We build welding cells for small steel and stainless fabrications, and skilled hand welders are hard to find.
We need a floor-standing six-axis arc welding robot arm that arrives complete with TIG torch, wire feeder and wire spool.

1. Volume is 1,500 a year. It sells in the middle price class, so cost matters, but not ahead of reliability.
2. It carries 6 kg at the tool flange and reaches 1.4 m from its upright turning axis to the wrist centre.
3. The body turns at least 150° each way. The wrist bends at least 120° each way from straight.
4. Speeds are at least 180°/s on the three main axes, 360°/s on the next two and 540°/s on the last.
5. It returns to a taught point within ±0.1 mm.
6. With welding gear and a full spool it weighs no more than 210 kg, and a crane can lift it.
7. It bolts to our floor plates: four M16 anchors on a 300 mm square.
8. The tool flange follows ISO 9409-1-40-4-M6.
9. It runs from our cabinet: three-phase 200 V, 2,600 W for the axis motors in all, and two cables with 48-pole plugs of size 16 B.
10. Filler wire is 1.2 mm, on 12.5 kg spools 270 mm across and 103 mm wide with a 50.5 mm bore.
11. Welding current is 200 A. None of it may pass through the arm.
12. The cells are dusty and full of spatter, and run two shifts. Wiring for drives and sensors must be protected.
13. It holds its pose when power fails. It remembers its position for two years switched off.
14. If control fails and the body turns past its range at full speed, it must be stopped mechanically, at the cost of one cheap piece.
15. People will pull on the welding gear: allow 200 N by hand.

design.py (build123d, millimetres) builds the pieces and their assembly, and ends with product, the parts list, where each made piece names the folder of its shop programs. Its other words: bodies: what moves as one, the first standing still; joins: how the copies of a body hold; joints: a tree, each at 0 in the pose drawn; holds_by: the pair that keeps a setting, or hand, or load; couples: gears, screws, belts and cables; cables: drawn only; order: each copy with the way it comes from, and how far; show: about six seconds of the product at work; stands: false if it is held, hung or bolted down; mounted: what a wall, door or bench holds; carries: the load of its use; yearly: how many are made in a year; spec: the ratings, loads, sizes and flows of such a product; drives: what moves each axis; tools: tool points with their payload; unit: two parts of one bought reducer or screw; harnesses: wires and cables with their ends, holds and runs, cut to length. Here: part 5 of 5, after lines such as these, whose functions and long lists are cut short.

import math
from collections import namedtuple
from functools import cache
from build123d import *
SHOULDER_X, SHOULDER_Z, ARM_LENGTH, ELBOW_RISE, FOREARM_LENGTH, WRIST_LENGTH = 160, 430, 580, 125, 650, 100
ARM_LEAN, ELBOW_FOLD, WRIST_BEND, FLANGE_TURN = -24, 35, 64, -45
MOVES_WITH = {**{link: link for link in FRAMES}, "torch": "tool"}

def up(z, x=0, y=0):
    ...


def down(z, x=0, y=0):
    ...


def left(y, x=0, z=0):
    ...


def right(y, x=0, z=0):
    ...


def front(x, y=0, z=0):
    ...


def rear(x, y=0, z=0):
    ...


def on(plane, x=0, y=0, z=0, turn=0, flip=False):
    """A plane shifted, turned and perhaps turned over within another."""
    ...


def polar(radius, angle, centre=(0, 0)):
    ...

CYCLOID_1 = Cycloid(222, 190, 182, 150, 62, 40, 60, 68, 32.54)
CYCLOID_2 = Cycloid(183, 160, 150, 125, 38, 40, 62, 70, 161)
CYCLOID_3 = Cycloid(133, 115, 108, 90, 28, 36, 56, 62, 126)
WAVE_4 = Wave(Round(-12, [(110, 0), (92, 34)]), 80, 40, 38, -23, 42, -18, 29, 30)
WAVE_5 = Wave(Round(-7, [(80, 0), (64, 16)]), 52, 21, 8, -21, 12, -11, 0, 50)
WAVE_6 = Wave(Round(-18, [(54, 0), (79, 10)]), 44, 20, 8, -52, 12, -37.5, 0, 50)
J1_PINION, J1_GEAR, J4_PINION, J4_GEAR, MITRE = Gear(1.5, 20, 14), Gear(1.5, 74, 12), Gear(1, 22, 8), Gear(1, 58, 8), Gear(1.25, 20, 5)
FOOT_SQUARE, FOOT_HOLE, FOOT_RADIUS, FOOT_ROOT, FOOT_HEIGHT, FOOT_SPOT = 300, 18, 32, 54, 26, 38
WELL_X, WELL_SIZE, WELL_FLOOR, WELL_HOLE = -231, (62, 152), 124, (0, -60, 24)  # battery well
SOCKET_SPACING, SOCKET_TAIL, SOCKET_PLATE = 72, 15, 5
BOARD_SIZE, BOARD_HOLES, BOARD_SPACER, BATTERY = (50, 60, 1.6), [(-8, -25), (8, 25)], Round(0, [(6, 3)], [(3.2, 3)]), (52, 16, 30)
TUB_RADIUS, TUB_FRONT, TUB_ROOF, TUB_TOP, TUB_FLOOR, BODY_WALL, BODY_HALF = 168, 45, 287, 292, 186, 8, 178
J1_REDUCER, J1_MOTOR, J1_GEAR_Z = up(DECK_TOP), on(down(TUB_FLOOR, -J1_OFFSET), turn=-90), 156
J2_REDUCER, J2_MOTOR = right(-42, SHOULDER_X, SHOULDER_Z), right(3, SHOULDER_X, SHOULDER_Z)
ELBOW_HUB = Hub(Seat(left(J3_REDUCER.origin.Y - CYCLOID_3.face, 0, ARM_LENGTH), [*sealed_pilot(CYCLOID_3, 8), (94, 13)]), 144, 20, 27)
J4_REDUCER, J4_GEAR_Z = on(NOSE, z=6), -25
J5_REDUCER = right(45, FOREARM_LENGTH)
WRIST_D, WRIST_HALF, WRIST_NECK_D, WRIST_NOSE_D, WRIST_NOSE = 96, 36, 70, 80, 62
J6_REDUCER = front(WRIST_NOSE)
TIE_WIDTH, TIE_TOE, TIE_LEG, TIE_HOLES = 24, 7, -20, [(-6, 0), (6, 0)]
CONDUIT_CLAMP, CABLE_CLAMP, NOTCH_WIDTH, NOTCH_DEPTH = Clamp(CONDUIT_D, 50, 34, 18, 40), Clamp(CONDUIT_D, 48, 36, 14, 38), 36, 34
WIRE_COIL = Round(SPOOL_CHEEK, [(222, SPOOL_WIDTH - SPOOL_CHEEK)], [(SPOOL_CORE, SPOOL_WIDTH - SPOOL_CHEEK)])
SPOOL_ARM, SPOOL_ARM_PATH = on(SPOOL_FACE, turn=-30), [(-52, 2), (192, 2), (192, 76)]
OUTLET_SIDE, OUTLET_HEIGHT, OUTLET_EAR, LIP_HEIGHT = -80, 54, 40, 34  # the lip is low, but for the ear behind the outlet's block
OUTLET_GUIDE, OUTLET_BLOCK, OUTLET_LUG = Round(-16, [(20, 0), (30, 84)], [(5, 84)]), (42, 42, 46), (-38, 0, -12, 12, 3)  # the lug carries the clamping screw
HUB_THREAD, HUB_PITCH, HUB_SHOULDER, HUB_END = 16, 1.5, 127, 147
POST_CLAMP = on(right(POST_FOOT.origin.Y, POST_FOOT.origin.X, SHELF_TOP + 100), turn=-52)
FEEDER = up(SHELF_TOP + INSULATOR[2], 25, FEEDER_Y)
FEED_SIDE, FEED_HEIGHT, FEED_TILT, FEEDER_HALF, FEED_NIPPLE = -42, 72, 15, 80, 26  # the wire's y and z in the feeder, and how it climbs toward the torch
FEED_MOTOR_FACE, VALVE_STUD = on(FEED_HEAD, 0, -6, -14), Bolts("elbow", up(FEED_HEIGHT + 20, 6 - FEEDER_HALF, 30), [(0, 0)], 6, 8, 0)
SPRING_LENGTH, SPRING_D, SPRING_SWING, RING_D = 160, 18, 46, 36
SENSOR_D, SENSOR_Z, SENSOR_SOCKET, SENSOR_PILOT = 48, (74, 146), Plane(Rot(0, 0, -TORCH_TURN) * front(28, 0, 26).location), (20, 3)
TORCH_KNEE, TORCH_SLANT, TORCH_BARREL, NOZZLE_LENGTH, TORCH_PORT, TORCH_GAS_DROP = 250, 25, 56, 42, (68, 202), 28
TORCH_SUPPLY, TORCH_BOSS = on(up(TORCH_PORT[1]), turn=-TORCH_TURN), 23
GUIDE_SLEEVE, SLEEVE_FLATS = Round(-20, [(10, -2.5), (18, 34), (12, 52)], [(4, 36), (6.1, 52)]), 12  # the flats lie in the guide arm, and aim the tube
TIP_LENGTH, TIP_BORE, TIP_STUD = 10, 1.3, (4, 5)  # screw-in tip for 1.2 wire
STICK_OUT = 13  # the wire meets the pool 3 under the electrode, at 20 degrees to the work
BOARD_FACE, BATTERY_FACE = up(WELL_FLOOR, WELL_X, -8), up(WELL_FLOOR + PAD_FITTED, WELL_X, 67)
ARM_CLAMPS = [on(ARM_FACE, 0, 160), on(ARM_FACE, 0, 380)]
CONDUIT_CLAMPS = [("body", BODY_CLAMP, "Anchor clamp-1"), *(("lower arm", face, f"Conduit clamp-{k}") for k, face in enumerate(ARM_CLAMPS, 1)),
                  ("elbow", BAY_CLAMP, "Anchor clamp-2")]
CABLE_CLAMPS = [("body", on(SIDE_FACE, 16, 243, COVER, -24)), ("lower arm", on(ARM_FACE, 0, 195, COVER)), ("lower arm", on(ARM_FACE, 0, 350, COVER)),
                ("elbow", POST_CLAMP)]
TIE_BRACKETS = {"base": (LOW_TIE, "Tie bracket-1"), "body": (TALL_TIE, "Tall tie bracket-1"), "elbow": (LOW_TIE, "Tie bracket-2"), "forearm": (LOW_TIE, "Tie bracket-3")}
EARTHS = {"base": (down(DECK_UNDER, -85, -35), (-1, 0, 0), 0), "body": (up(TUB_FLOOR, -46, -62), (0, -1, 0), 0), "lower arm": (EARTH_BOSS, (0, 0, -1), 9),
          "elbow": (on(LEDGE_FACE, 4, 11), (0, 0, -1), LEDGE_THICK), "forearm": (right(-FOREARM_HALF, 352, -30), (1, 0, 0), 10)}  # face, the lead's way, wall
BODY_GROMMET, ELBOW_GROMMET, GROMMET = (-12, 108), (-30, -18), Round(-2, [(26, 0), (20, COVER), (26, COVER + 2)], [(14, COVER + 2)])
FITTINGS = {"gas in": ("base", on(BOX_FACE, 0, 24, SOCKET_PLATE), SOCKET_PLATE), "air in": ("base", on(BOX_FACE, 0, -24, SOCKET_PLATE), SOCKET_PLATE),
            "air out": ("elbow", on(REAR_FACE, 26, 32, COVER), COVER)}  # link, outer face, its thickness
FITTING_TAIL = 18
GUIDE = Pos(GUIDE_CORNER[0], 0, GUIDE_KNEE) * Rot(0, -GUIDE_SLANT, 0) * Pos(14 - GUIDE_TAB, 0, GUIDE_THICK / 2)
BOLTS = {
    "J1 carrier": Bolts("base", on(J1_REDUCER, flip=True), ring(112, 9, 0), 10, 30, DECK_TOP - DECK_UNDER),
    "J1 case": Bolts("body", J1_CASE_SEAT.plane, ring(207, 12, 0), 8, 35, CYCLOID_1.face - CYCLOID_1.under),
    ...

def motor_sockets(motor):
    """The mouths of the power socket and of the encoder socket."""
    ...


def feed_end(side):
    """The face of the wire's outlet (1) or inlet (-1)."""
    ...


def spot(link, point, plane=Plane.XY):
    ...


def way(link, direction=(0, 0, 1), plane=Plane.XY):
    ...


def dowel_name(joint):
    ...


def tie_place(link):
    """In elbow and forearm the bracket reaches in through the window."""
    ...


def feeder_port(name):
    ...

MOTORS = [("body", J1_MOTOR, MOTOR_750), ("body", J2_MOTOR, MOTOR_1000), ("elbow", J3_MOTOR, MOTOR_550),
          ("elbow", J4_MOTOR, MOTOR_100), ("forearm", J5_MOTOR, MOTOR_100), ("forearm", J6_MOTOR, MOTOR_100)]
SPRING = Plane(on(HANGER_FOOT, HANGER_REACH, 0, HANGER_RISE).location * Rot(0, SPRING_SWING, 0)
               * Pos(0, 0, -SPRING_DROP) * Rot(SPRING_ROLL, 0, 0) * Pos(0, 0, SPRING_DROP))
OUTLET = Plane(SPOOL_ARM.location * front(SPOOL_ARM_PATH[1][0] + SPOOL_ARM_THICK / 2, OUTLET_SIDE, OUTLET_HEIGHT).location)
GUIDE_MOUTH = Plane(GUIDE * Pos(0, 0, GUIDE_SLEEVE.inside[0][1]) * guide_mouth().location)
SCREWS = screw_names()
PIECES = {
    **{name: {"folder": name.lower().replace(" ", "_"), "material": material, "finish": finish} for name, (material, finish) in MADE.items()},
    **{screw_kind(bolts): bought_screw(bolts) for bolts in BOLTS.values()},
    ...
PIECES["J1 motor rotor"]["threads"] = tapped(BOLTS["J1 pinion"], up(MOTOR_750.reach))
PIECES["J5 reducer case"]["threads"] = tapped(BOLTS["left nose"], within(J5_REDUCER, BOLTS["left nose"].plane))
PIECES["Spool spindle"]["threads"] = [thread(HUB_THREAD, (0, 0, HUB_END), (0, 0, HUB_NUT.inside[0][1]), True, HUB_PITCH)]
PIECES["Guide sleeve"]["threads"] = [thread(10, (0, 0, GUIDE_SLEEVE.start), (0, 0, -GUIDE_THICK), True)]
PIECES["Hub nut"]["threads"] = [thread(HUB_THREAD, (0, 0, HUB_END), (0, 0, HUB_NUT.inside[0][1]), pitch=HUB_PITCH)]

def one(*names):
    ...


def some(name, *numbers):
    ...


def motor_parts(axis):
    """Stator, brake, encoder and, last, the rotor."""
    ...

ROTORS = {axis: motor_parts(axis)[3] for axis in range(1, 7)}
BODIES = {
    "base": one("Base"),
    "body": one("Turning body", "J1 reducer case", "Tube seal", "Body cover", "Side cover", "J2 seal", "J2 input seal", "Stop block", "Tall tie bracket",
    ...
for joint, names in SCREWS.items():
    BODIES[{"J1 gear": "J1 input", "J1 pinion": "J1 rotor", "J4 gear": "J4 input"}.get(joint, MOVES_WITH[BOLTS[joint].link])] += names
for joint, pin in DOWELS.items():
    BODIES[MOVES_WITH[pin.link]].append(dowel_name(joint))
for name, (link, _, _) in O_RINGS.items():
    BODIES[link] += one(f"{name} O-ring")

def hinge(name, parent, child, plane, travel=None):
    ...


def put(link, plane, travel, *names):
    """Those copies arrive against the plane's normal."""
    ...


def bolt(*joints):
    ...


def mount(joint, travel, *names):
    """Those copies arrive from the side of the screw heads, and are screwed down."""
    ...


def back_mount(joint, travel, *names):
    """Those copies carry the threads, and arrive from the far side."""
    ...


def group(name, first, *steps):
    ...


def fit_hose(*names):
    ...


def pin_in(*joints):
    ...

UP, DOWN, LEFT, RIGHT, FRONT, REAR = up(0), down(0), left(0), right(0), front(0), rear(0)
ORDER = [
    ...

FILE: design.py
    put("base", UP, 40, "Foam pad-1"), put("base", UP, 40, "Battery"),
    group("connector plate", ["Connector plate"], *mount("sockets", 30, "Power socket", "Signal socket"), *fit_hose("gas in", "air in")),
    *mount("connector plate", 30, "@connector plate"),
    group("rear cover", ["Rear cover"], *fit_hose("air out"), put("elbow", REAR, 10, *some("Grommet", 2, 3))), *mount("rear cover", 70, "@rear cover"),
    # The clamps are shut on the harness while the windows are open. Those of body and elbow are screwed to their webs; the arm's two lie in its trough.
    put("body", RIGHT, 40, *some("Anchor clamp", 1, 2), *some("Conduit clamp", 1, 2), *some("Foam collar", 1, 2)),
    put("body", RIGHT, 45, *some("Stacking screw", 1, 2, 3, 4)),
    group("side cover", ["Side cover"], *back_mount("cable clamp 1", 10, "Cable clamp-1"), put("body", RIGHT, 12, "Port plug"), put("body", LEFT, 12, "Fitting nut-4")),
    *mount("side cover", 30, "@side cover"), *bolt("body clamp"),
    group("arm cover", ["Arm cover"], *back_mount("cable clamp 2", 10, "Cable clamp-2"), *back_mount("cable clamp 3", 10, "Cable clamp-3")),
    *mount("arm cover", 30, "@arm cover"), *bolt("arm clamp 1", "arm clamp 2"), *mount("bay cover", 30, "Bay cover"), *bolt("bay clamp"),
    group("body cover", ["Body cover"], put("body", UP, 10, "Grommet-1")), put("body", UP, 30, "@body cover"), put("body", UP, 40, *SCREWS["body cover"]),
    put("body", UP, 10, *some("Lifting washer", 1, 2)), put("body", UP, 30, *some("Lifting bolt", 1, 2)), *mount("floor cover", 20, "Floor cover"),
    group("battery cover", ["Battery cover"], put("base", DOWN, 10, "Foam pad-2")), *mount("battery cover", 12, "@battery cover"),
    *mount("left shell", 30, "Forearm cover-1"), *mount("right shell", 30, "Forearm cover-2"), *bolt("left nose", "right nose"),
    *mount("spool stand", 30, "Spool stand"),
    group("spool arm", ["Spool arm"], *back_mount("spindle", 20, "Spool spindle"), put("body", OUTLET, 30, "Outlet guide"),
          put("body", on(OUTLET, flip=True), 20, "Outlet nut")), *mount("spool arm", 30, "@spool arm"),
    *(put("body", LEFT, 140, name) for name in ("Drag spring", "Thrust washer", "Drag washer")),
    put("body", LEFT, 140, "Spool", "Wire coil"), put("body", LEFT, 30, "Tab washer"), put("body", LEFT, 30, "Hub nut"),
    group("feeder shelf", ["Feeder shelf"], *back_mount("insulators", 20, *some("Insulator", 1, 2)),
          *mount("hanger frame", 10, "Hanger frame"), put("elbow", LEFT, 40, "Nut-1"), put("elbow", UP, 150, "Hanger rod"), put("elbow", DOWN, 20, "Nut-2"),
          group("cable post", ["Cable post"], *back_mount("cable clamp 4", 10, "Cable clamp-4")), *mount("cable post", 10, "@cable post")),
    put("elbow", UP, 40, "@feeder shelf"), *bolt("shelf front", "shelf rear"),
    group("feeder", ["Feeder frame", "Feeder motor", "Feed roll block", "Gas valve"], *bolt("feed drive")), *mount("feeder", 20, "@feeder"),
    {"put": ["Hanger spring-1"], "in_place": "opened"},
    group("torch mount", ["Torch bracket"], *pin_in("disc", "sensor"), put("torch", UP, 20, "Shock sensor"), *bolt("sensor"),
          group("torch clamp", ["Torch clamp"], *pin_in("torch clamp", "torch")), *mount("torch clamp", 20, "@torch clamp")),
    group("insulating disc", ["Insulating disc"], *pin_in("torch bracket")), put("tool", UP, 20, "@insulating disc"), put("tool", UP, 20, "@torch mount"),
    put("tool", UP, 35, *some("Insulating sleeve", 1, 2, 3, 4)), put("tool", UP, 15, "Insulating cap"), *mount("torch bracket", 15, "Cap plate"),
    put("torch", UP, 40, "Torch", "Torch fitting", "Gas cup"), *bolt("pinch"),
    group("wire guide", ["Guide sleeve"], put("torch", Plane(GUIDE), 30, "Guide tube"), put("torch", on(Plane(GUIDE), flip=True), 22, "Guide arm"),
          put("torch", on(Plane(GUIDE), flip=True), 20, "Sleeve nut"), put("torch", GUIDE_MOUTH, 10, "Guide tip"),
          put("torch", FRONT, 8, "Guide insulator-1"), put("torch", REAR, 8, "Guide insulator-2")),
    put("torch", REAR, 20, "@wire guide"), *mount("guide arm", 10, "Guide plate"),
]
DOWEL_HOLDERS = {"Base": ["J1 carrier"], "Turning body": ["J1 case", "J2 carrier"], "Lower arm": ["J2 case", "J3 case"],
                 "Elbow housing": ["J3 carrier", "J4 housing"], "J4 shaft": ["J4 shaft", "forearm"], "Wrist body": ["J5 output"], "Tool flange": ["tool flange"],
                 "Insulating disc": ["torch bracket"], "Torch bracket": ["disc", "sensor"], "Torch clamp": ["torch clamp", "torch"]}
PRESSED = [*((dowel_name(joint), piece) for piece, joints in DOWEL_HOLDERS.items() for joint in joints),
           ("J1 cable tube", "Base"), ("J1 seal", "Base"), ("Tube seal", "Turning body"), ("J2 seal", "Turning body"),
           ("J2 input seal", "Turning body"), ("J4 tube seal", "J4 gear case"), ("Wrist seal", "Trunnion"),
           ("J3 seal", "Elbow housing"), ("J3 input seal", "Elbow housing"), ("J4 seal", "J4 housing"), ("J4 cable tube", "J4 shaft"),
           ("J4 bearing inner ring", "J4 shaft"), ("J5 bearing inner ring", "Trunnion"), *((f"Shaft bearing inner ring-{k}", "Bevel shaft") for k in (1, 2))]
# Keys carry the torque of the hubs, and shoulders the thrust of the bevel shaft's outer rings; retaining compound takes out their play.
BONDED = [("J1 pinion", ROTORS[1]), ("J2 reducer input", ROTORS[2]), ("J3 reducer input", ROTORS[3]), ("J4 pinion", ROTORS[4]), ("Small pulley-1", ROTORS[5]),
          ("Small pulley-2", ROTORS[6]), ("Large pulley", "J5 wave generator"), ("Mitre gear-2", "J6 wave generator"),
          ("Small pulley-3", "Bevel shaft"), ("Mitre gear-1", "Bevel shaft"), *((f"Shaft bearing outer ring-{k}", "Trunnion") for k in (1, 2))]


# ---------------------------------------------------------------- wiring
# The cabinet, with its breaker, fuses and the drives' current limits, is left out. It supplies, through the two sockets of the base:
#   3 x 200 V from six servo drives, rated / peak: J1 4.4 / 13 A, J2 5.7 / 17 A, J3 3.4 / 10 A, J4 to J6 1.1 / 3.3 A (power socket; J1 and J2 on its 40 A poles);
#   24 V, 2.9 A from six brake outputs, which fall with the drives when the stop circuit opens (power socket);
#   24 V, 3.3 A from the feeder's driver and 0.3 A from the gas output (power socket);
#   5 V, 0.7 A and a serial pair for each of the six encoders, and the feeder's two tracks (signal socket);
#   the loop of the shock sensor, which opens the stop circuit through a relay; it has a screened pair of its own (signal socket).
# The battery board gives each encoder 3.3 V from the 3.6 V pack. Gas and air run inside; welding current (200 A) and cooling water climb outside the lower arm.
# Each link that holds 200 V wires has its own earth lead, on a bare face; the connector plate is earthed through the socket's housing.
MOTOR_LEADS = [("AWG18", 4.4, 0.5), ("AWG16", 5.7, 0.8), ("AWG18", 3.4, 0.7), *[("AWG22", 1.1, 0.3)] * 3]  # wire, amps, amps of the brake
# Sealed where they lie outside. J1's plug has the high-current contacts of 13 A.
MOTOR_PLUGS = [("Mini-Fit 2x3", "Micro-Fit 2x4"), ("M23 6", "M12 8"), ("M17 7", "M12 8"), *[("Micro-Fit 2x3", "Micro-Fit 2x4")] * 3]
EARTH_LEAD, SENSOR_CABLE = "AWG18 silicone 600 V green-yellow", {"kind": "2x0.25 screened twisted-pair robot cable, 600 V", "d": 3.6}
HOSE = {"kind": "black PU hose 6x4, torsion-rated for robots", "d": 6, "colour": "black"}
PHASES = {"U": "red", "V": "white", "W": "black", "PE": "green-yellow"}
ENCODER_CABLE, ENCODER_CORES = {"kind": "4x0.14 screened twisted-pair robot cable", "d": 3.6}, ("red", "black", "blue", "violet")


def end(link, copy, plane, by, **more):
    return {"on": copy, "by": by, "at": spot(link, (0, 0, 0), plane), "out": way(link, plane=plane), "row": way(link, (1, 0, 0), plane), **more}


def hold(link, point, along, plane=Plane.XY, **more):
    return {"at": spot(link, point, plane), "along": way(link, along, plane), **more}


def tied(link, bundle, side=-1):
    tie, bracket = TIE_BRACKETS[link]
    return hold(link, (0, TIE_LEG + side * (tie.thick + bundle) / 2, tie.height - 2 - bundle / 2), (1, 0, 0), tie_place(link), tie=bracket)


def led(link, *points):
    return [spot(link, point) for point in points]


def covered(cover, *via):
    return {"via": list(via), "cover": cover}


def motor_ends(axis):
    """The M23 housing goes on over its crimped contacts once the harness is through J1."""
    link, face, motor = MOTORS[axis - 1]
    angled = {"exit": way(link, (0, 0, 1)), "row": way(link, (0, 1, 0))} if axis == 5 else {}
    return {f"{name} {axis}": end(link, copy, Plane(face.location * mouth.location), plug, keyed=f"code {axis}",
                                  fitted_in_place=plug.startswith("M23"), **angled)
            for name, copy, mouth, plug in zip(("motor", "encoder"), motor_parts(axis), motor_sockets(motor), MOTOR_PLUGS[axis - 1])}


def earth_end(link):
    face, lead, _ = EARTHS[link]
    return {**end(link, SCREWS[f"{link} earth"][0], face, "ring M4"), "out": way(link, lead), "row": way(link, plane=face)}


def wrist_plugs(side, mate):
    """The two plug pairs behind the bay cover, at which the forearm's harness parts from the arm's."""
    return {f"wrist {name}": end("elbow", "Elbow housing-1", on(side(128, 114, y), turn=90), plug, mates=f"{mate}.wrist {name}")
            for name, plug, y in (("power", "Mini-Fit 2x7", -79), ("signal", "Micro-Fit 2x7", -108))}


def motor_wires(axis, source, pin, target, target_pin=0):
    size, amps, brake = MOTOR_LEADS[axis - 1]
    leads = [(name if name == "PE" else f"{name}{axis}", f"{size} silicone 600 V {colour}", amps * (name != "PE")) for name, colour in PHASES.items()]
    leads += [(f"BRAKE{axis}{pole}", f"AWG24 silicone {colour}", brake) for pole, colour in (("+", "yellow"), ("-", "grey"))]
    return [[net, f"{source}.{pin + k}", f"{target}.{target_pin + k}", wire, load] for k, (net, wire, load) in enumerate(leads, 1)]


def battery_wires(axis, source, pin, target, target_pin=4):
    return [[net, f"{source}.{pin + k}", f"{target}.{target_pin + k}", f"AWG26 PTFE {colour}"] for k, (net, colour) in enumerate(((f"BAT{axis}", "orange"), ("GND", "brown")), 1)]


def encoder_cable(number, source, pin, target, target_pin=0, signals=("SD+", "SD-")):
    """The screen takes a spare pin of each plug, and isn't listed."""
    nets = [f"E{number} {name}" for name in ("5V", "0V", *signals)]
    return {**ENCODER_CABLE, "from": source, "to": target,
            "cores": [[net, str(pin + k), str(target_pin + k), colour, 0.1] for k, (net, colour) in enumerate(zip(nets, ENCODER_CORES), 1)]}


WRIST_PINS = {5: 0, 6: 6}
POWER_TO, SIGNAL_TO = ({axis: (f"wrist {plug}", WRIST_PINS[axis]) if axis in WRIST_PINS else (f"{unit} {axis}", 0) for axis in range(1, 7)}
                       for plug, unit in (("power", "motor"), ("signal", "encoder")))
J1_LOOP = [(*polar(radius, angle), 24) for radius, angle in ((104, 95), (104, 60), (104, 25), (100, -10), (78, -40), (40, -65))]
ARM_HARNESS = {
    "name": "Arm",
    "after": "@connector plate",
    "ends": {
        **{name.lower(): end("base", f"{name} socket-1", on(BOLTS["sockets"].plane, side * SOCKET_SPACING / 2, 0, -SOCKET_TAIL, flip=True), "heavy-duty 48",
                             drawn=f"{name} socket-1", amps=10, keyed="coding pins") for name, side in (("Power", 1), ("Signal", -1))},
        "board": {"board": "Battery board-1", "ref": "J3"},
        **{name: plug for axis in range(1, 5) for name, plug in motor_ends(axis).items()}, **wrist_plugs(up, "Wrist"),
        **{name: end(link, f"Hose fitting-{k}", on(face, z=-FITTING_TAIL, flip=True), "fitting") for k,
           (name, (link, face, _)) in enumerate(FITTINGS.items(), 1)},
        **{f"{link} earth": earth_end(link) for link in ("base", "body", "lower arm", "elbow")},
        "valve": end("elbow", "Gas valve-1", Plane(FEEDER.location * VALVE_STUD.plane.location * rear(-11, 0, 8).location), "fitting", after="@feeder"),
        "feeder": end("elbow", "Feeder frame-1", feeder_port("control"), "M17 12", after="@feeder"),
    },
    "holds": {
        "box": hold("base", (-150, 0, 36), (1, 0.2, 0)),
        "base tie": tied("base", 22), "body tie": tied("body", 22), "elbow tie": tied("elbow", 9),
        "J2 fork": hold("body", (-10, 105, 365), (0.2, 0, 1)), "arm fork": hold("lower arm", (0, 55, -CONDUIT_CLAMP.height / 2), (0, 1, 0), ARM_CLAMPS[0]),
        "bay": hold("elbow", (30, -88, 170), (-1, 0.3, 0)), "J3 fork": hold("elbow", (-150, 92, 58), (0, 0.7, -1)),
        "feeder fork": hold("elbow", (-172, 16, 295), (0, 0, 1)),
        **{f"clamp {k}": hold(link, (0, 0, -CONDUIT_CLAMP.height / 2), (0, 1, 0), face, by=clamp, after=clamp)
           for k, (link, face, clamp) in enumerate(CONDUIT_CLAMPS, 1)},
    },
    "runs": [
        ["power", 150, "box"], ["signal", 150, "box"], ["gas in", 135, "box"], ["air in", 120, "box"], ["box", 126, *led("base", (-108, 40, 30)), "base tie"],
        ["power", 200, *led("base", (-180, -38, 45), (-125, -36, 50)), "base earth"],
        covered("sleeve", "board", 212, *led("base", (-218, -28, 146), (-228, -52, 139), (-231, -60, 121), (-215, -40, 70)), "box"),
        # The wires lie loose and greased in the braid. A wide loop under the deck shares J1's twist with the stretch along the axis.
        covered("braid", "base tie", 730, *led("base", *J1_LOOP, (0, 0, 70), (0, 0, 185), (0, 0, 215), (1, -16, 254)), "body tie"),
        ["body tie", 175, *led("body", (-35, -122, 255)), "motor 1"], ["body tie", 175, *led("body", (-38, -118, 268)), "encoder 1"],
        ["body tie", 160, *led("body", (-22, -122, 226)), "body earth"],
        covered("sleeve", "body tie", 490, *led("body", (30, -112, 252), (62, -76, 236), (58, 0, 228), (10, 76, 232), (*BODY_GROMMET, TUB_TOP)), "J2 fork"),
        covered("sleeve", "J2 fork", 90, "motor 2"), covered("sleeve", "J2 fork", 103, "encoder 2"),
        ["body tie", 190, *led("body", (6, -118, 250), (18, -148, 216), (44, -158, 206)), "clamp 1"],
        covered("sleeve 28", "clamp 1", 390, *led("body", (125, -162, 420)), "clamp 2"),
        covered("sleeve 28", "clamp 2", 55.5, "arm fork", 166, "clamp 3"), ["arm fork", 100, "lower arm earth"],
        covered("sleeve 28", "clamp 3", 355, *led("lower arm", (10, -140, 560)), "clamp 4"),
        ["clamp 4", 90, *led("elbow", (68, -102, 162)), "bay"],
        ["bay", 135, *led("elbow", (10, -62, 150), (50, -56, 140)), "motor 4"], ["bay", 190, *led("elbow", (2, -66, 172), (22, -52, 170)), "encoder 4"],
        ["clamp 4", 130, *led("elbow", (92, -92, 174)), "wrist power"], ["clamp 4", 130, *led("elbow", (94, -110, 176)), "wrist signal"],
        ["bay", 110, *led("elbow", (0, -62, 146), (-20, -45, 126)), "elbow tie"], ["elbow tie", 85, *led("elbow", (-45, 12, 118)), "elbow earth"],
        covered("sleeve", "elbow tie", 215, *led("elbow", (-50, 32, 122), (-80, 35, 121), (-130, 54, 102)), "J3 fork"),
        covered("sleeve", "J3 fork", 90, "motor 3"), covered("sleeve", "J3 fork", 115, "encoder 3"),
        covered("sleeve", "bay", 368, *led("elbow", (-8, -45, 175), (-42, 27, 165), (-80, 35, 161), (-150, 28, 220)), "feeder fork"),
        covered("sleeve", "feeder fork", 92, "feeder"), ["feeder fork", 155, "valve"], ["bay", 125, "air out"],
    ],
    "wires": [*(wire for axis in range(1, 7) for wire in motor_wires(axis, "power", 6 * axis - 6, *POWER_TO[axis])),
              *(wire for axis, (plug, pin) in SIGNAL_TO.items() for wire in battery_wires(axis, "board", 2 * axis - 2, plug, pin + 4)),
              ["FEED+", "power.37", "feeder.1", "AWG20 PTFE red", 3.3], ["FEED-", "power.38", "feeder.2", "AWG20 PTFE blue", 3.3],
              ["GAS+", "power.39", "feeder.3", "AWG24 PTFE yellow", 0.3], ["GAS-", "power.40", "feeder.4", "AWG24 PTFE grey", 0.3],
              ["PE", "power.41", "base earth.1", "AWG16 green-yellow"], ["PE", "power.42", "body earth.1", "AWG16 silicone 600 V green-yellow"],
              *(["PE", f"power.{pin}", target, EARTH_LEAD] for pin, target in enumerate(("lower arm earth.1", "elbow earth.1", "wrist power.13"), 43))],
    "cables": [*(encoder_cable(axis, "signal", 5 * axis - 5, *SIGNAL_TO[axis]) for axis in range(1, 7)), encoder_cable(7, "signal", 30, "feeder", 6, ("A", "B")),
               {**SENSOR_CABLE, "from": "signal", "to": "feeder", "cores": [["SHOCK1", "46", "5", "white", 0.05], ["SHOCK2", "47", "6", "pink", 0.05]]},
               {**HOSE, "from": "gas in", "to": "valve"}, {**HOSE, "from": "air in", "to": "air out"}],
}
WRIST_HARNESS = {
    "name": "Wrist",
    "after": "@connector plate",
    "ends": {**wrist_plugs(down, "Arm"), **motor_ends(5), **motor_ends(6), "forearm earth": earth_end("forearm")},
    "holds": {"fork": hold("elbow", (58, -62, 100), (-1, 0.4, 0.3)), "elbow tie": tied("elbow", 10, 1), "forearm tie": tied("forearm", 10)},
    "runs": [
        ["wrist power", 68, "fork"], ["wrist signal", 96, "fork"], ["fork", 120, *led("elbow", (10, -48, 122), (-16, -45, 140)), "elbow tie"],
        covered("braid", "elbow tie", 408, *led("elbow", (0, 20, 130), (90, 0, ELBOW_RISE), (200, 0, ELBOW_RISE)), "forearm tie"),
        ["forearm tie", 56, "motor 6"], ["forearm tie", 58, "encoder 6"], ["forearm tie", 110, *led("forearm", (372, -40, 0), (384, -56, -18)), "forearm earth"],
        ["forearm tie", 166, *led("forearm", (400, 6, 30), (445, 12, 30)), "motor 5"],
        ["forearm tie", 166, *led("forearm", (400, -10, 30), (445, -14, 30)), "encoder 5"],
    ],
    "wires": [*(wire for axis, pin in WRIST_PINS.items()
                for wire in motor_wires(axis, "wrist power", pin, f"motor {axis}") + battery_wires(axis, "wrist signal", pin + 4, f"encoder {axis}")),
              ["PE", "wrist power.13", "forearm earth.1", EARTH_LEAD]],
    "cables": [encoder_cable(axis, "wrist signal", pin, f"encoder {axis}") for axis, pin in WRIST_PINS.items()],
}
BATTERY_LEAD = {
    "name": "Battery", "after": "Battery-1",
    "ends": {"pack": end("base", "Battery-1", right(BATTERY_FACE.origin.Y - BATTERY[1] / 2, WELL_X - 18, BATTERY_FACE.origin.Z + BATTERY[2] / 2), "lead", pitch=2),
             "board": {"board": "Battery board-1", "ref": "J1"}},
    "runs": [["pack", 68, "board"]],
    "wires": [["PACK1", "pack.1", "board.1", "AWG26 red"], ["GND", "pack.2", "board.2", "AWG26 black"]],
}
WELDING_AMPS = 200
# The electrode's lead is insulated from the source to the torch. It passes the feeder by, so the filler wire takes only the work's potential, through the pool.
# Behind the body it goes on to the welding source in a loose loop that follows J1
# The torch cable hangs in the hanger's ring. Its three hoses carry its slack in a bow beside the forearm, which winds round the wrist as J4 and J6 turn.
TORCH_BOW = [(330, 60, 1185), (450, 10, 1150), (600, -60, 1110), (750, -70, 1030), (810, -10, 915), (770, 60, 810)]
TORCH_CABLE = {
    "name": "Torch cable",
    "ends": {"source": {"by": "open", "body": "body", "at": spot("body", (-170, -205, 200)), "out": way("body", (1, 0, 0))},
             "splice": {"by": "splice", "body": "elbow", **hold("elbow", (0, 45, CABLE_CLAMP.height / 2), (0, 1, 0), POST_CLAMP)},
             "gas": end("elbow", "Feeder frame-1", feeder_port("gas"), "fitting"), "loop": end("elbow", "Feeder frame-1", feeder_port("sensor"), "M8 3"),
             "torch": end("torch", "Torch fitting-1", on(TORCH_SUPPLY, TORCH_PORT[0], z=-26, flip=True), "mould"),
             "sensor": end("torch", "Shock sensor-1", Plane(Pos(0, 0, SENSOR_Z[0]) * SENSOR_SOCKET.location), "M8 3")},
    "holds": {**{f"clamp {k}": hold(link, (0, 0, CABLE_CLAMP.height / 2), (0, 1, 0), face, by=f"Cable clamp-{k}") for k, (link, face) in enumerate(CABLE_CLAMPS, 1)},
              "arch": hold("elbow", (195, 15, 431), (0.6, 0.78, -0.2)),
              "hanger": hold("elbow", (0, 0, -SPRING_LENGTH - RING_D / 2), (1, 0, 0), SPRING, by="Hanger spring-1")},
    "runs": [covered("grey sleeve 28", "source", 215, "clamp 1", 505, *led("body", (100, -230, 440)), "clamp 2", 155, "clamp 3", 715,
                     *led("body", (-41, -200, 882), (-115, -198, 984), (-75, -190, 1115)), "clamp 4", 45, "splice"),
             covered("grey sleeve 28", "splice", 175, "arch", 130, "hanger"), ["gas", 110, "arch"], covered("grey sleeve", "loop", 195, "hanger"),
             covered("sleeve 28", "hanger", 950, *led("body", *TORCH_BOW), "torch"), covered("red sleeve", "torch", 95, "sensor")],
    # From a crimped and sleeved splice the 50 mm2 goes on as two leads side by side, which bear the wrist's twist better than one
    "wires": [["WELD", "source.1", "splice.1", "50 mm2 silicone 600 V black", WELDING_AMPS],
              *(["WELD", "splice.1", f"torch.{k}", "25 mm2 silicone 600 V black", WELDING_AMPS / 2] for k in (1, 2))],
    "cables": [*({**SENSOR_CABLE, "from": plug, "to": "torch", "cores": [["SHOCK1", "1", "3", "white", 0.05], ["SHOCK2", "3", "4", "pink", 0.05]]}
                 for plug in ("loop", "sensor")),
               *({**HOSE, "kind": f"black PU hose 10x6.5 for {medium}, torsion-rated for robots", "d": 10, "from": source, "to": "torch"}
                 for medium, source in (("gas", "gas"), ("cold water", "source"), ("warm water", "source")))],
}


def liner(d, finish, *stations):
    """A smooth run through stations: (link, point, plane in that link), or (link, point as the turning body sees it)."""
    points = [Vector(spot("body", point)) if not rest else Vector(spot(link, point, *rest)) for link, point, *rest in stations]
    ways = [(b - a).normalized() for a, b in zip(points[:1] + points, points[1:] + points[-1:])]
    return {"d": d, "finish": finish, "through": [[MOVES_WITH[station[0]], list(point), [round(v, 3) for v in heading]] for station, point,
                                                  heading in zip(stations, points, ways)]}


WIRE_INLET, WIRE_OUTLET = ([("elbow", (0, 0, FEED_NIPPLE + reach), Plane(FEEDER.location * feed_end(side).location)) for reach in (0, 20)[::side]] for side in (-1, 1))
LINER_LOOP = [(240, -50, 1295), (318, -52, 1350), (296, -72, 1388), (248, -108, 1356), (258, -130, 1270), (306, -130, 1157), (405, -122, 1070)]
LINER_BESIDE, LINER_TIE = [(514, -126, 1017), (558, -139, 995), (603, -141, 967), (648, -126, 940)], Plane((601, -126, 967), (0.17, -1, 0), (1, 0.17, -0.4))

FILLER_WIRE = [
    liner(1.2, "copper", ("body", (*polar(WIRE_COIL.outside[0][0] / 2, -80), OUTLET_HEIGHT), SPOOL_ARM), ("body", (0, 0, OUTLET_GUIDE.start), OUTLET)),
    # The conduit from spool to feeder is 1,600 long, which serves all of J2 and J3 on bends of R110. It swings out behind the arm on its left
    liner(22, "black rubber", *(("body", (0, 0, OUTLET_GUIDE.outside[-1][1] + reach), OUTLET) for reach in (0, 30)),
          *(("body", point) for point in [(240, 310, 822), (236, 410, 900)]), *(("lower arm", point) for point in [(30, 520, 1000), (-168, 512, 1070)]),
          *(("elbow", point) for point in [(-340, 380, 1145), (-406, 190, 1230), (-345, 30, 1310), (-220, -48, 1338)]), *WIRE_INLET),
    # The liner leaves the feeder in a loop, which gives it its slack, and is tied to the torch cable as far as the wrist.
    liner(9, "black rubber", *WIRE_OUTLET, *(("elbow", point) for point in LINER_LOOP + LINER_BESIDE), ("wrist", (678, -92, 902)), ("torch", (682, -44, 852)),
          *(("torch", point, Plane.XY) for point in [(-30, 42, 72), (-51, 10, 124), (-54, 0, 168)]),
          *(("torch", (0, 0, GUIDE_SLEEVE.start - reach), Plane(GUIDE)) for reach in (8, 0))),
    liner(4, "white plastic", *(("elbow", tuple(LINER_TIE.from_local_coords((21 * x, 17 * y)))) for x, y in (polar(1, turn) for turn in range(0, 361, 45)))),
    liner(1.2, "copper", ("torch", (0, 0, 0), GUIDE_MOUTH), ("torch", (0, 0, TIP_LENGTH + STICK_OUT), GUIDE_MOUTH)),
]
AXES = ["J1", "J2", "J3", "J4", "J5", "J6"]
SEAM = [(-11, 44, -17, -30, -20, 98), (2, 42, -15, -30, -15, 111), (15, 45, -19, -29, -9, 122), (27, 52, -29, -26, -2, 130)]

product = {
    "name": "Six-axis arc welding robot, 6 kg, 1.4 m",
    "yearly": 1500,
    "pieces": PIECES,
    "bodies": BODIES,
    "joins": [*([*one(*pair), "press"] for pair in PRESSED), *([*one(*pair), "glue"] for pair in BONDED),
              ["Torch-1", "Torch clamp-1", "clamp"], ["Guide tube-1", "Guide sleeve-1", "solder"],  # silver-brazed by flame
              ["Hanger spring-1", "Hanger rod-1", "linked"], ["Foam pad-1", "Base-1", "glue"], ["Foam pad-2", "Battery cover-1", "glue"],
              *([name, "Stop tongue-1", "glue"] for name in some("Stop buffer", 1, 2)),
              *([name, "J1 cable tube-1", "snap"] for name in some("J1 liner", 1, 2)),
              ["Foam collar-1", "Turning body-1", "glue"], ["Foam collar-2", "Elbow housing-1", "glue"]],
    "joints": [
        hinge("J1", "base", "body", J1_REDUCER, (-165, 165)),
        hinge("J2", "body", "lower arm", on(J2_REDUCER, flip=True), (-90 - ARM_LEAN, 155 - ARM_LEAN)),
        hinge("J3", "lower arm", "elbow", ELBOW_HUB.seat.plane, (-140 - ELBOW_FOLD, 80 - ELBOW_FOLD)),
        hinge("J4", "elbow", "forearm", J4_REDUCER, (-180, 180)),
        hinge("J5", "forearm", "wrist", left(0, FOREARM_LENGTH), (-140 - WRIST_BEND, 140 - WRIST_BEND)),
        hinge("J6", "wrist", "tool", front(WRIST_LENGTH), (-360 - FLANGE_TURN, 360 - FLANGE_TURN)),
        *(hinge(f"J{axis} rotor", link, f"J{axis} rotor", face) for axis, (link, face, _) in enumerate(MOTORS, 1)),
        hinge("J1 input", "body", "J1 input", J1_REDUCER), hinge("J4 input", "elbow", "J4 input", J4_REDUCER),
        hinge("J5 input", "forearm", "J5 input", on(J5_REDUCER, flip=True)), hinge("J6 input", "wrist", "J6 input", J6_REDUCER),
        hinge("J6 bevel", "wrist", "J6 bevel", right(-WRIST_HALF)),
        {**hinge("spool", "body", "spool", SPOOL_ARM), "holds_by": ["Drag washer-1", "Spool-1"]},
    ],
    "couples": [
        {"follows": "J1 input", "drive": "J1", "ratio": -CYCLOID_1.ratio, "between": one("J1 reducer input", "J1 reducer carrier"), "unit": True},
        {"follows": "J1 rotor", "drive": "J1 input", "ratio": J1_GEAR.teeth / J1_PINION.teeth, "between": one("J1 pinion", "J1 centre gear")},
        {"follows": "J2 rotor", "drive": "J2", "ratio": CYCLOID_2.ratio - 1, "between": one("J2 reducer input", "J2 reducer case"), "unit": True},
        {"follows": "J3 rotor", "drive": "J3", "ratio": 1 - CYCLOID_3.ratio, "between": one("J3 reducer input", "J3 reducer carrier"), "unit": True},
        *({"follows": f"{axis} input", "drive": axis, "ratio": -unit.ratio, "between": one(f"{axis} wave generator", f"{axis} flexspline"), "unit": True}
          for axis, unit in (("J4", WAVE_4), ("J5", WAVE_5), ("J6", WAVE_6))),
        {"follows": "J4 rotor", "drive": "J4 input", "ratio": -J4_GEAR.teeth / J4_PINION.teeth, "between": one("J4 pinion", "J4 gear")},
        {"follows": "J5 rotor", "drive": "J5 input", "between": one("Small pulley-1", "Large pulley"), "belt": "J5 belt-1"},
        {"follows": "J6 bevel", "drive": "J6 input", "ratio": -1, "between": some("Mitre gear", 1, 2)},
        # J5 also winds this belt round the bevel shaft's pulley, and the controller adds that turn to the motor's
        {"follows": "J6 rotor", "drive": "J6 bevel", "between": some("Small pulley", 2, 3), "belt": "J6 belt-1"},
    ],
    # Motor torque x ratio x efficiency, and no more than the reducer bears; at J4, less 0.3 N m of drag at its reducer's input and 2 N m in the seals.
    "drives": [{"joint": f"J{axis}", "by": [motor_parts(axis)[0], ROTORS[axis]], "rated": rated, "peak": peak, "speed": speed, "brake": True,
                **({"with": "J5"} if axis == 6 else {})}
               for axis, (rated, peak, speed) in enumerate([(240, 720, 210), (430, 1290, 210), (185, 550, 210), (13, 44, 420), (16, 34, 420),
                                                            (7, 23, 620)], 1)],
    "tools": [{"on": "Tool flange-1", "at": spot("tool", (0, 0, 0)), "payload_kg": 6}],
    "harnesses": [ARM_HARNESS, WRIST_HARNESS, BATTERY_LEAD, TORCH_CABLE],
    "cables": FILLER_WIRE,
    "order": ORDER,
    "show": [{"move": dict(zip(AXES, SEAM[0])), "seconds": 1.4},
             *({"move": {**dict(zip(AXES, pose)), "spool": 70 * k}, "seconds": 0.8, "steady": True} for k, pose in enumerate(SEAM[1:], 1)),
             {"move": dict(zip(AXES, (50, 20, -45, -30, -25, 0))), "seconds": 1.1}, {"move": dict.fromkeys(AXES, 0), "seconds": 1.2}],
    "stands": False,
    "mounted": ["Base-1"],
    "carries": [{"on": ["Tool flange-1"], "newtons": 59}],
    "spec": {"grams": 174000,
             "volts": 200, "watts": 2600, "mates": [["Base-1", f"holes {FOOT_SQUARE}"], ["Tool flange-1", "PCD 40"]],
             # A hand's full force on the hanger's tip and on the spool's spindle.
             "loads": [{"on": "Hanger rod-1", "newtons": 200, "way": [0, 0, -1], "at": spot("elbow", (0, 0, 0), SPRING)},
                       {"on": "Spool spindle-1", "newtons": 200, "way": [0, 0, -1], "at": spot("body", (0, 0, HUB_SHOULDER), SPOOL_ARM)}],
             "flows": [{"of": "air", "bar": 6, "bore": 4, **{side: spot(FITTINGS[f"air {side}"][0], (0, 0, 20), FITTINGS[f"air {side}"][1]) for side in ("in", "out")}}]},
}
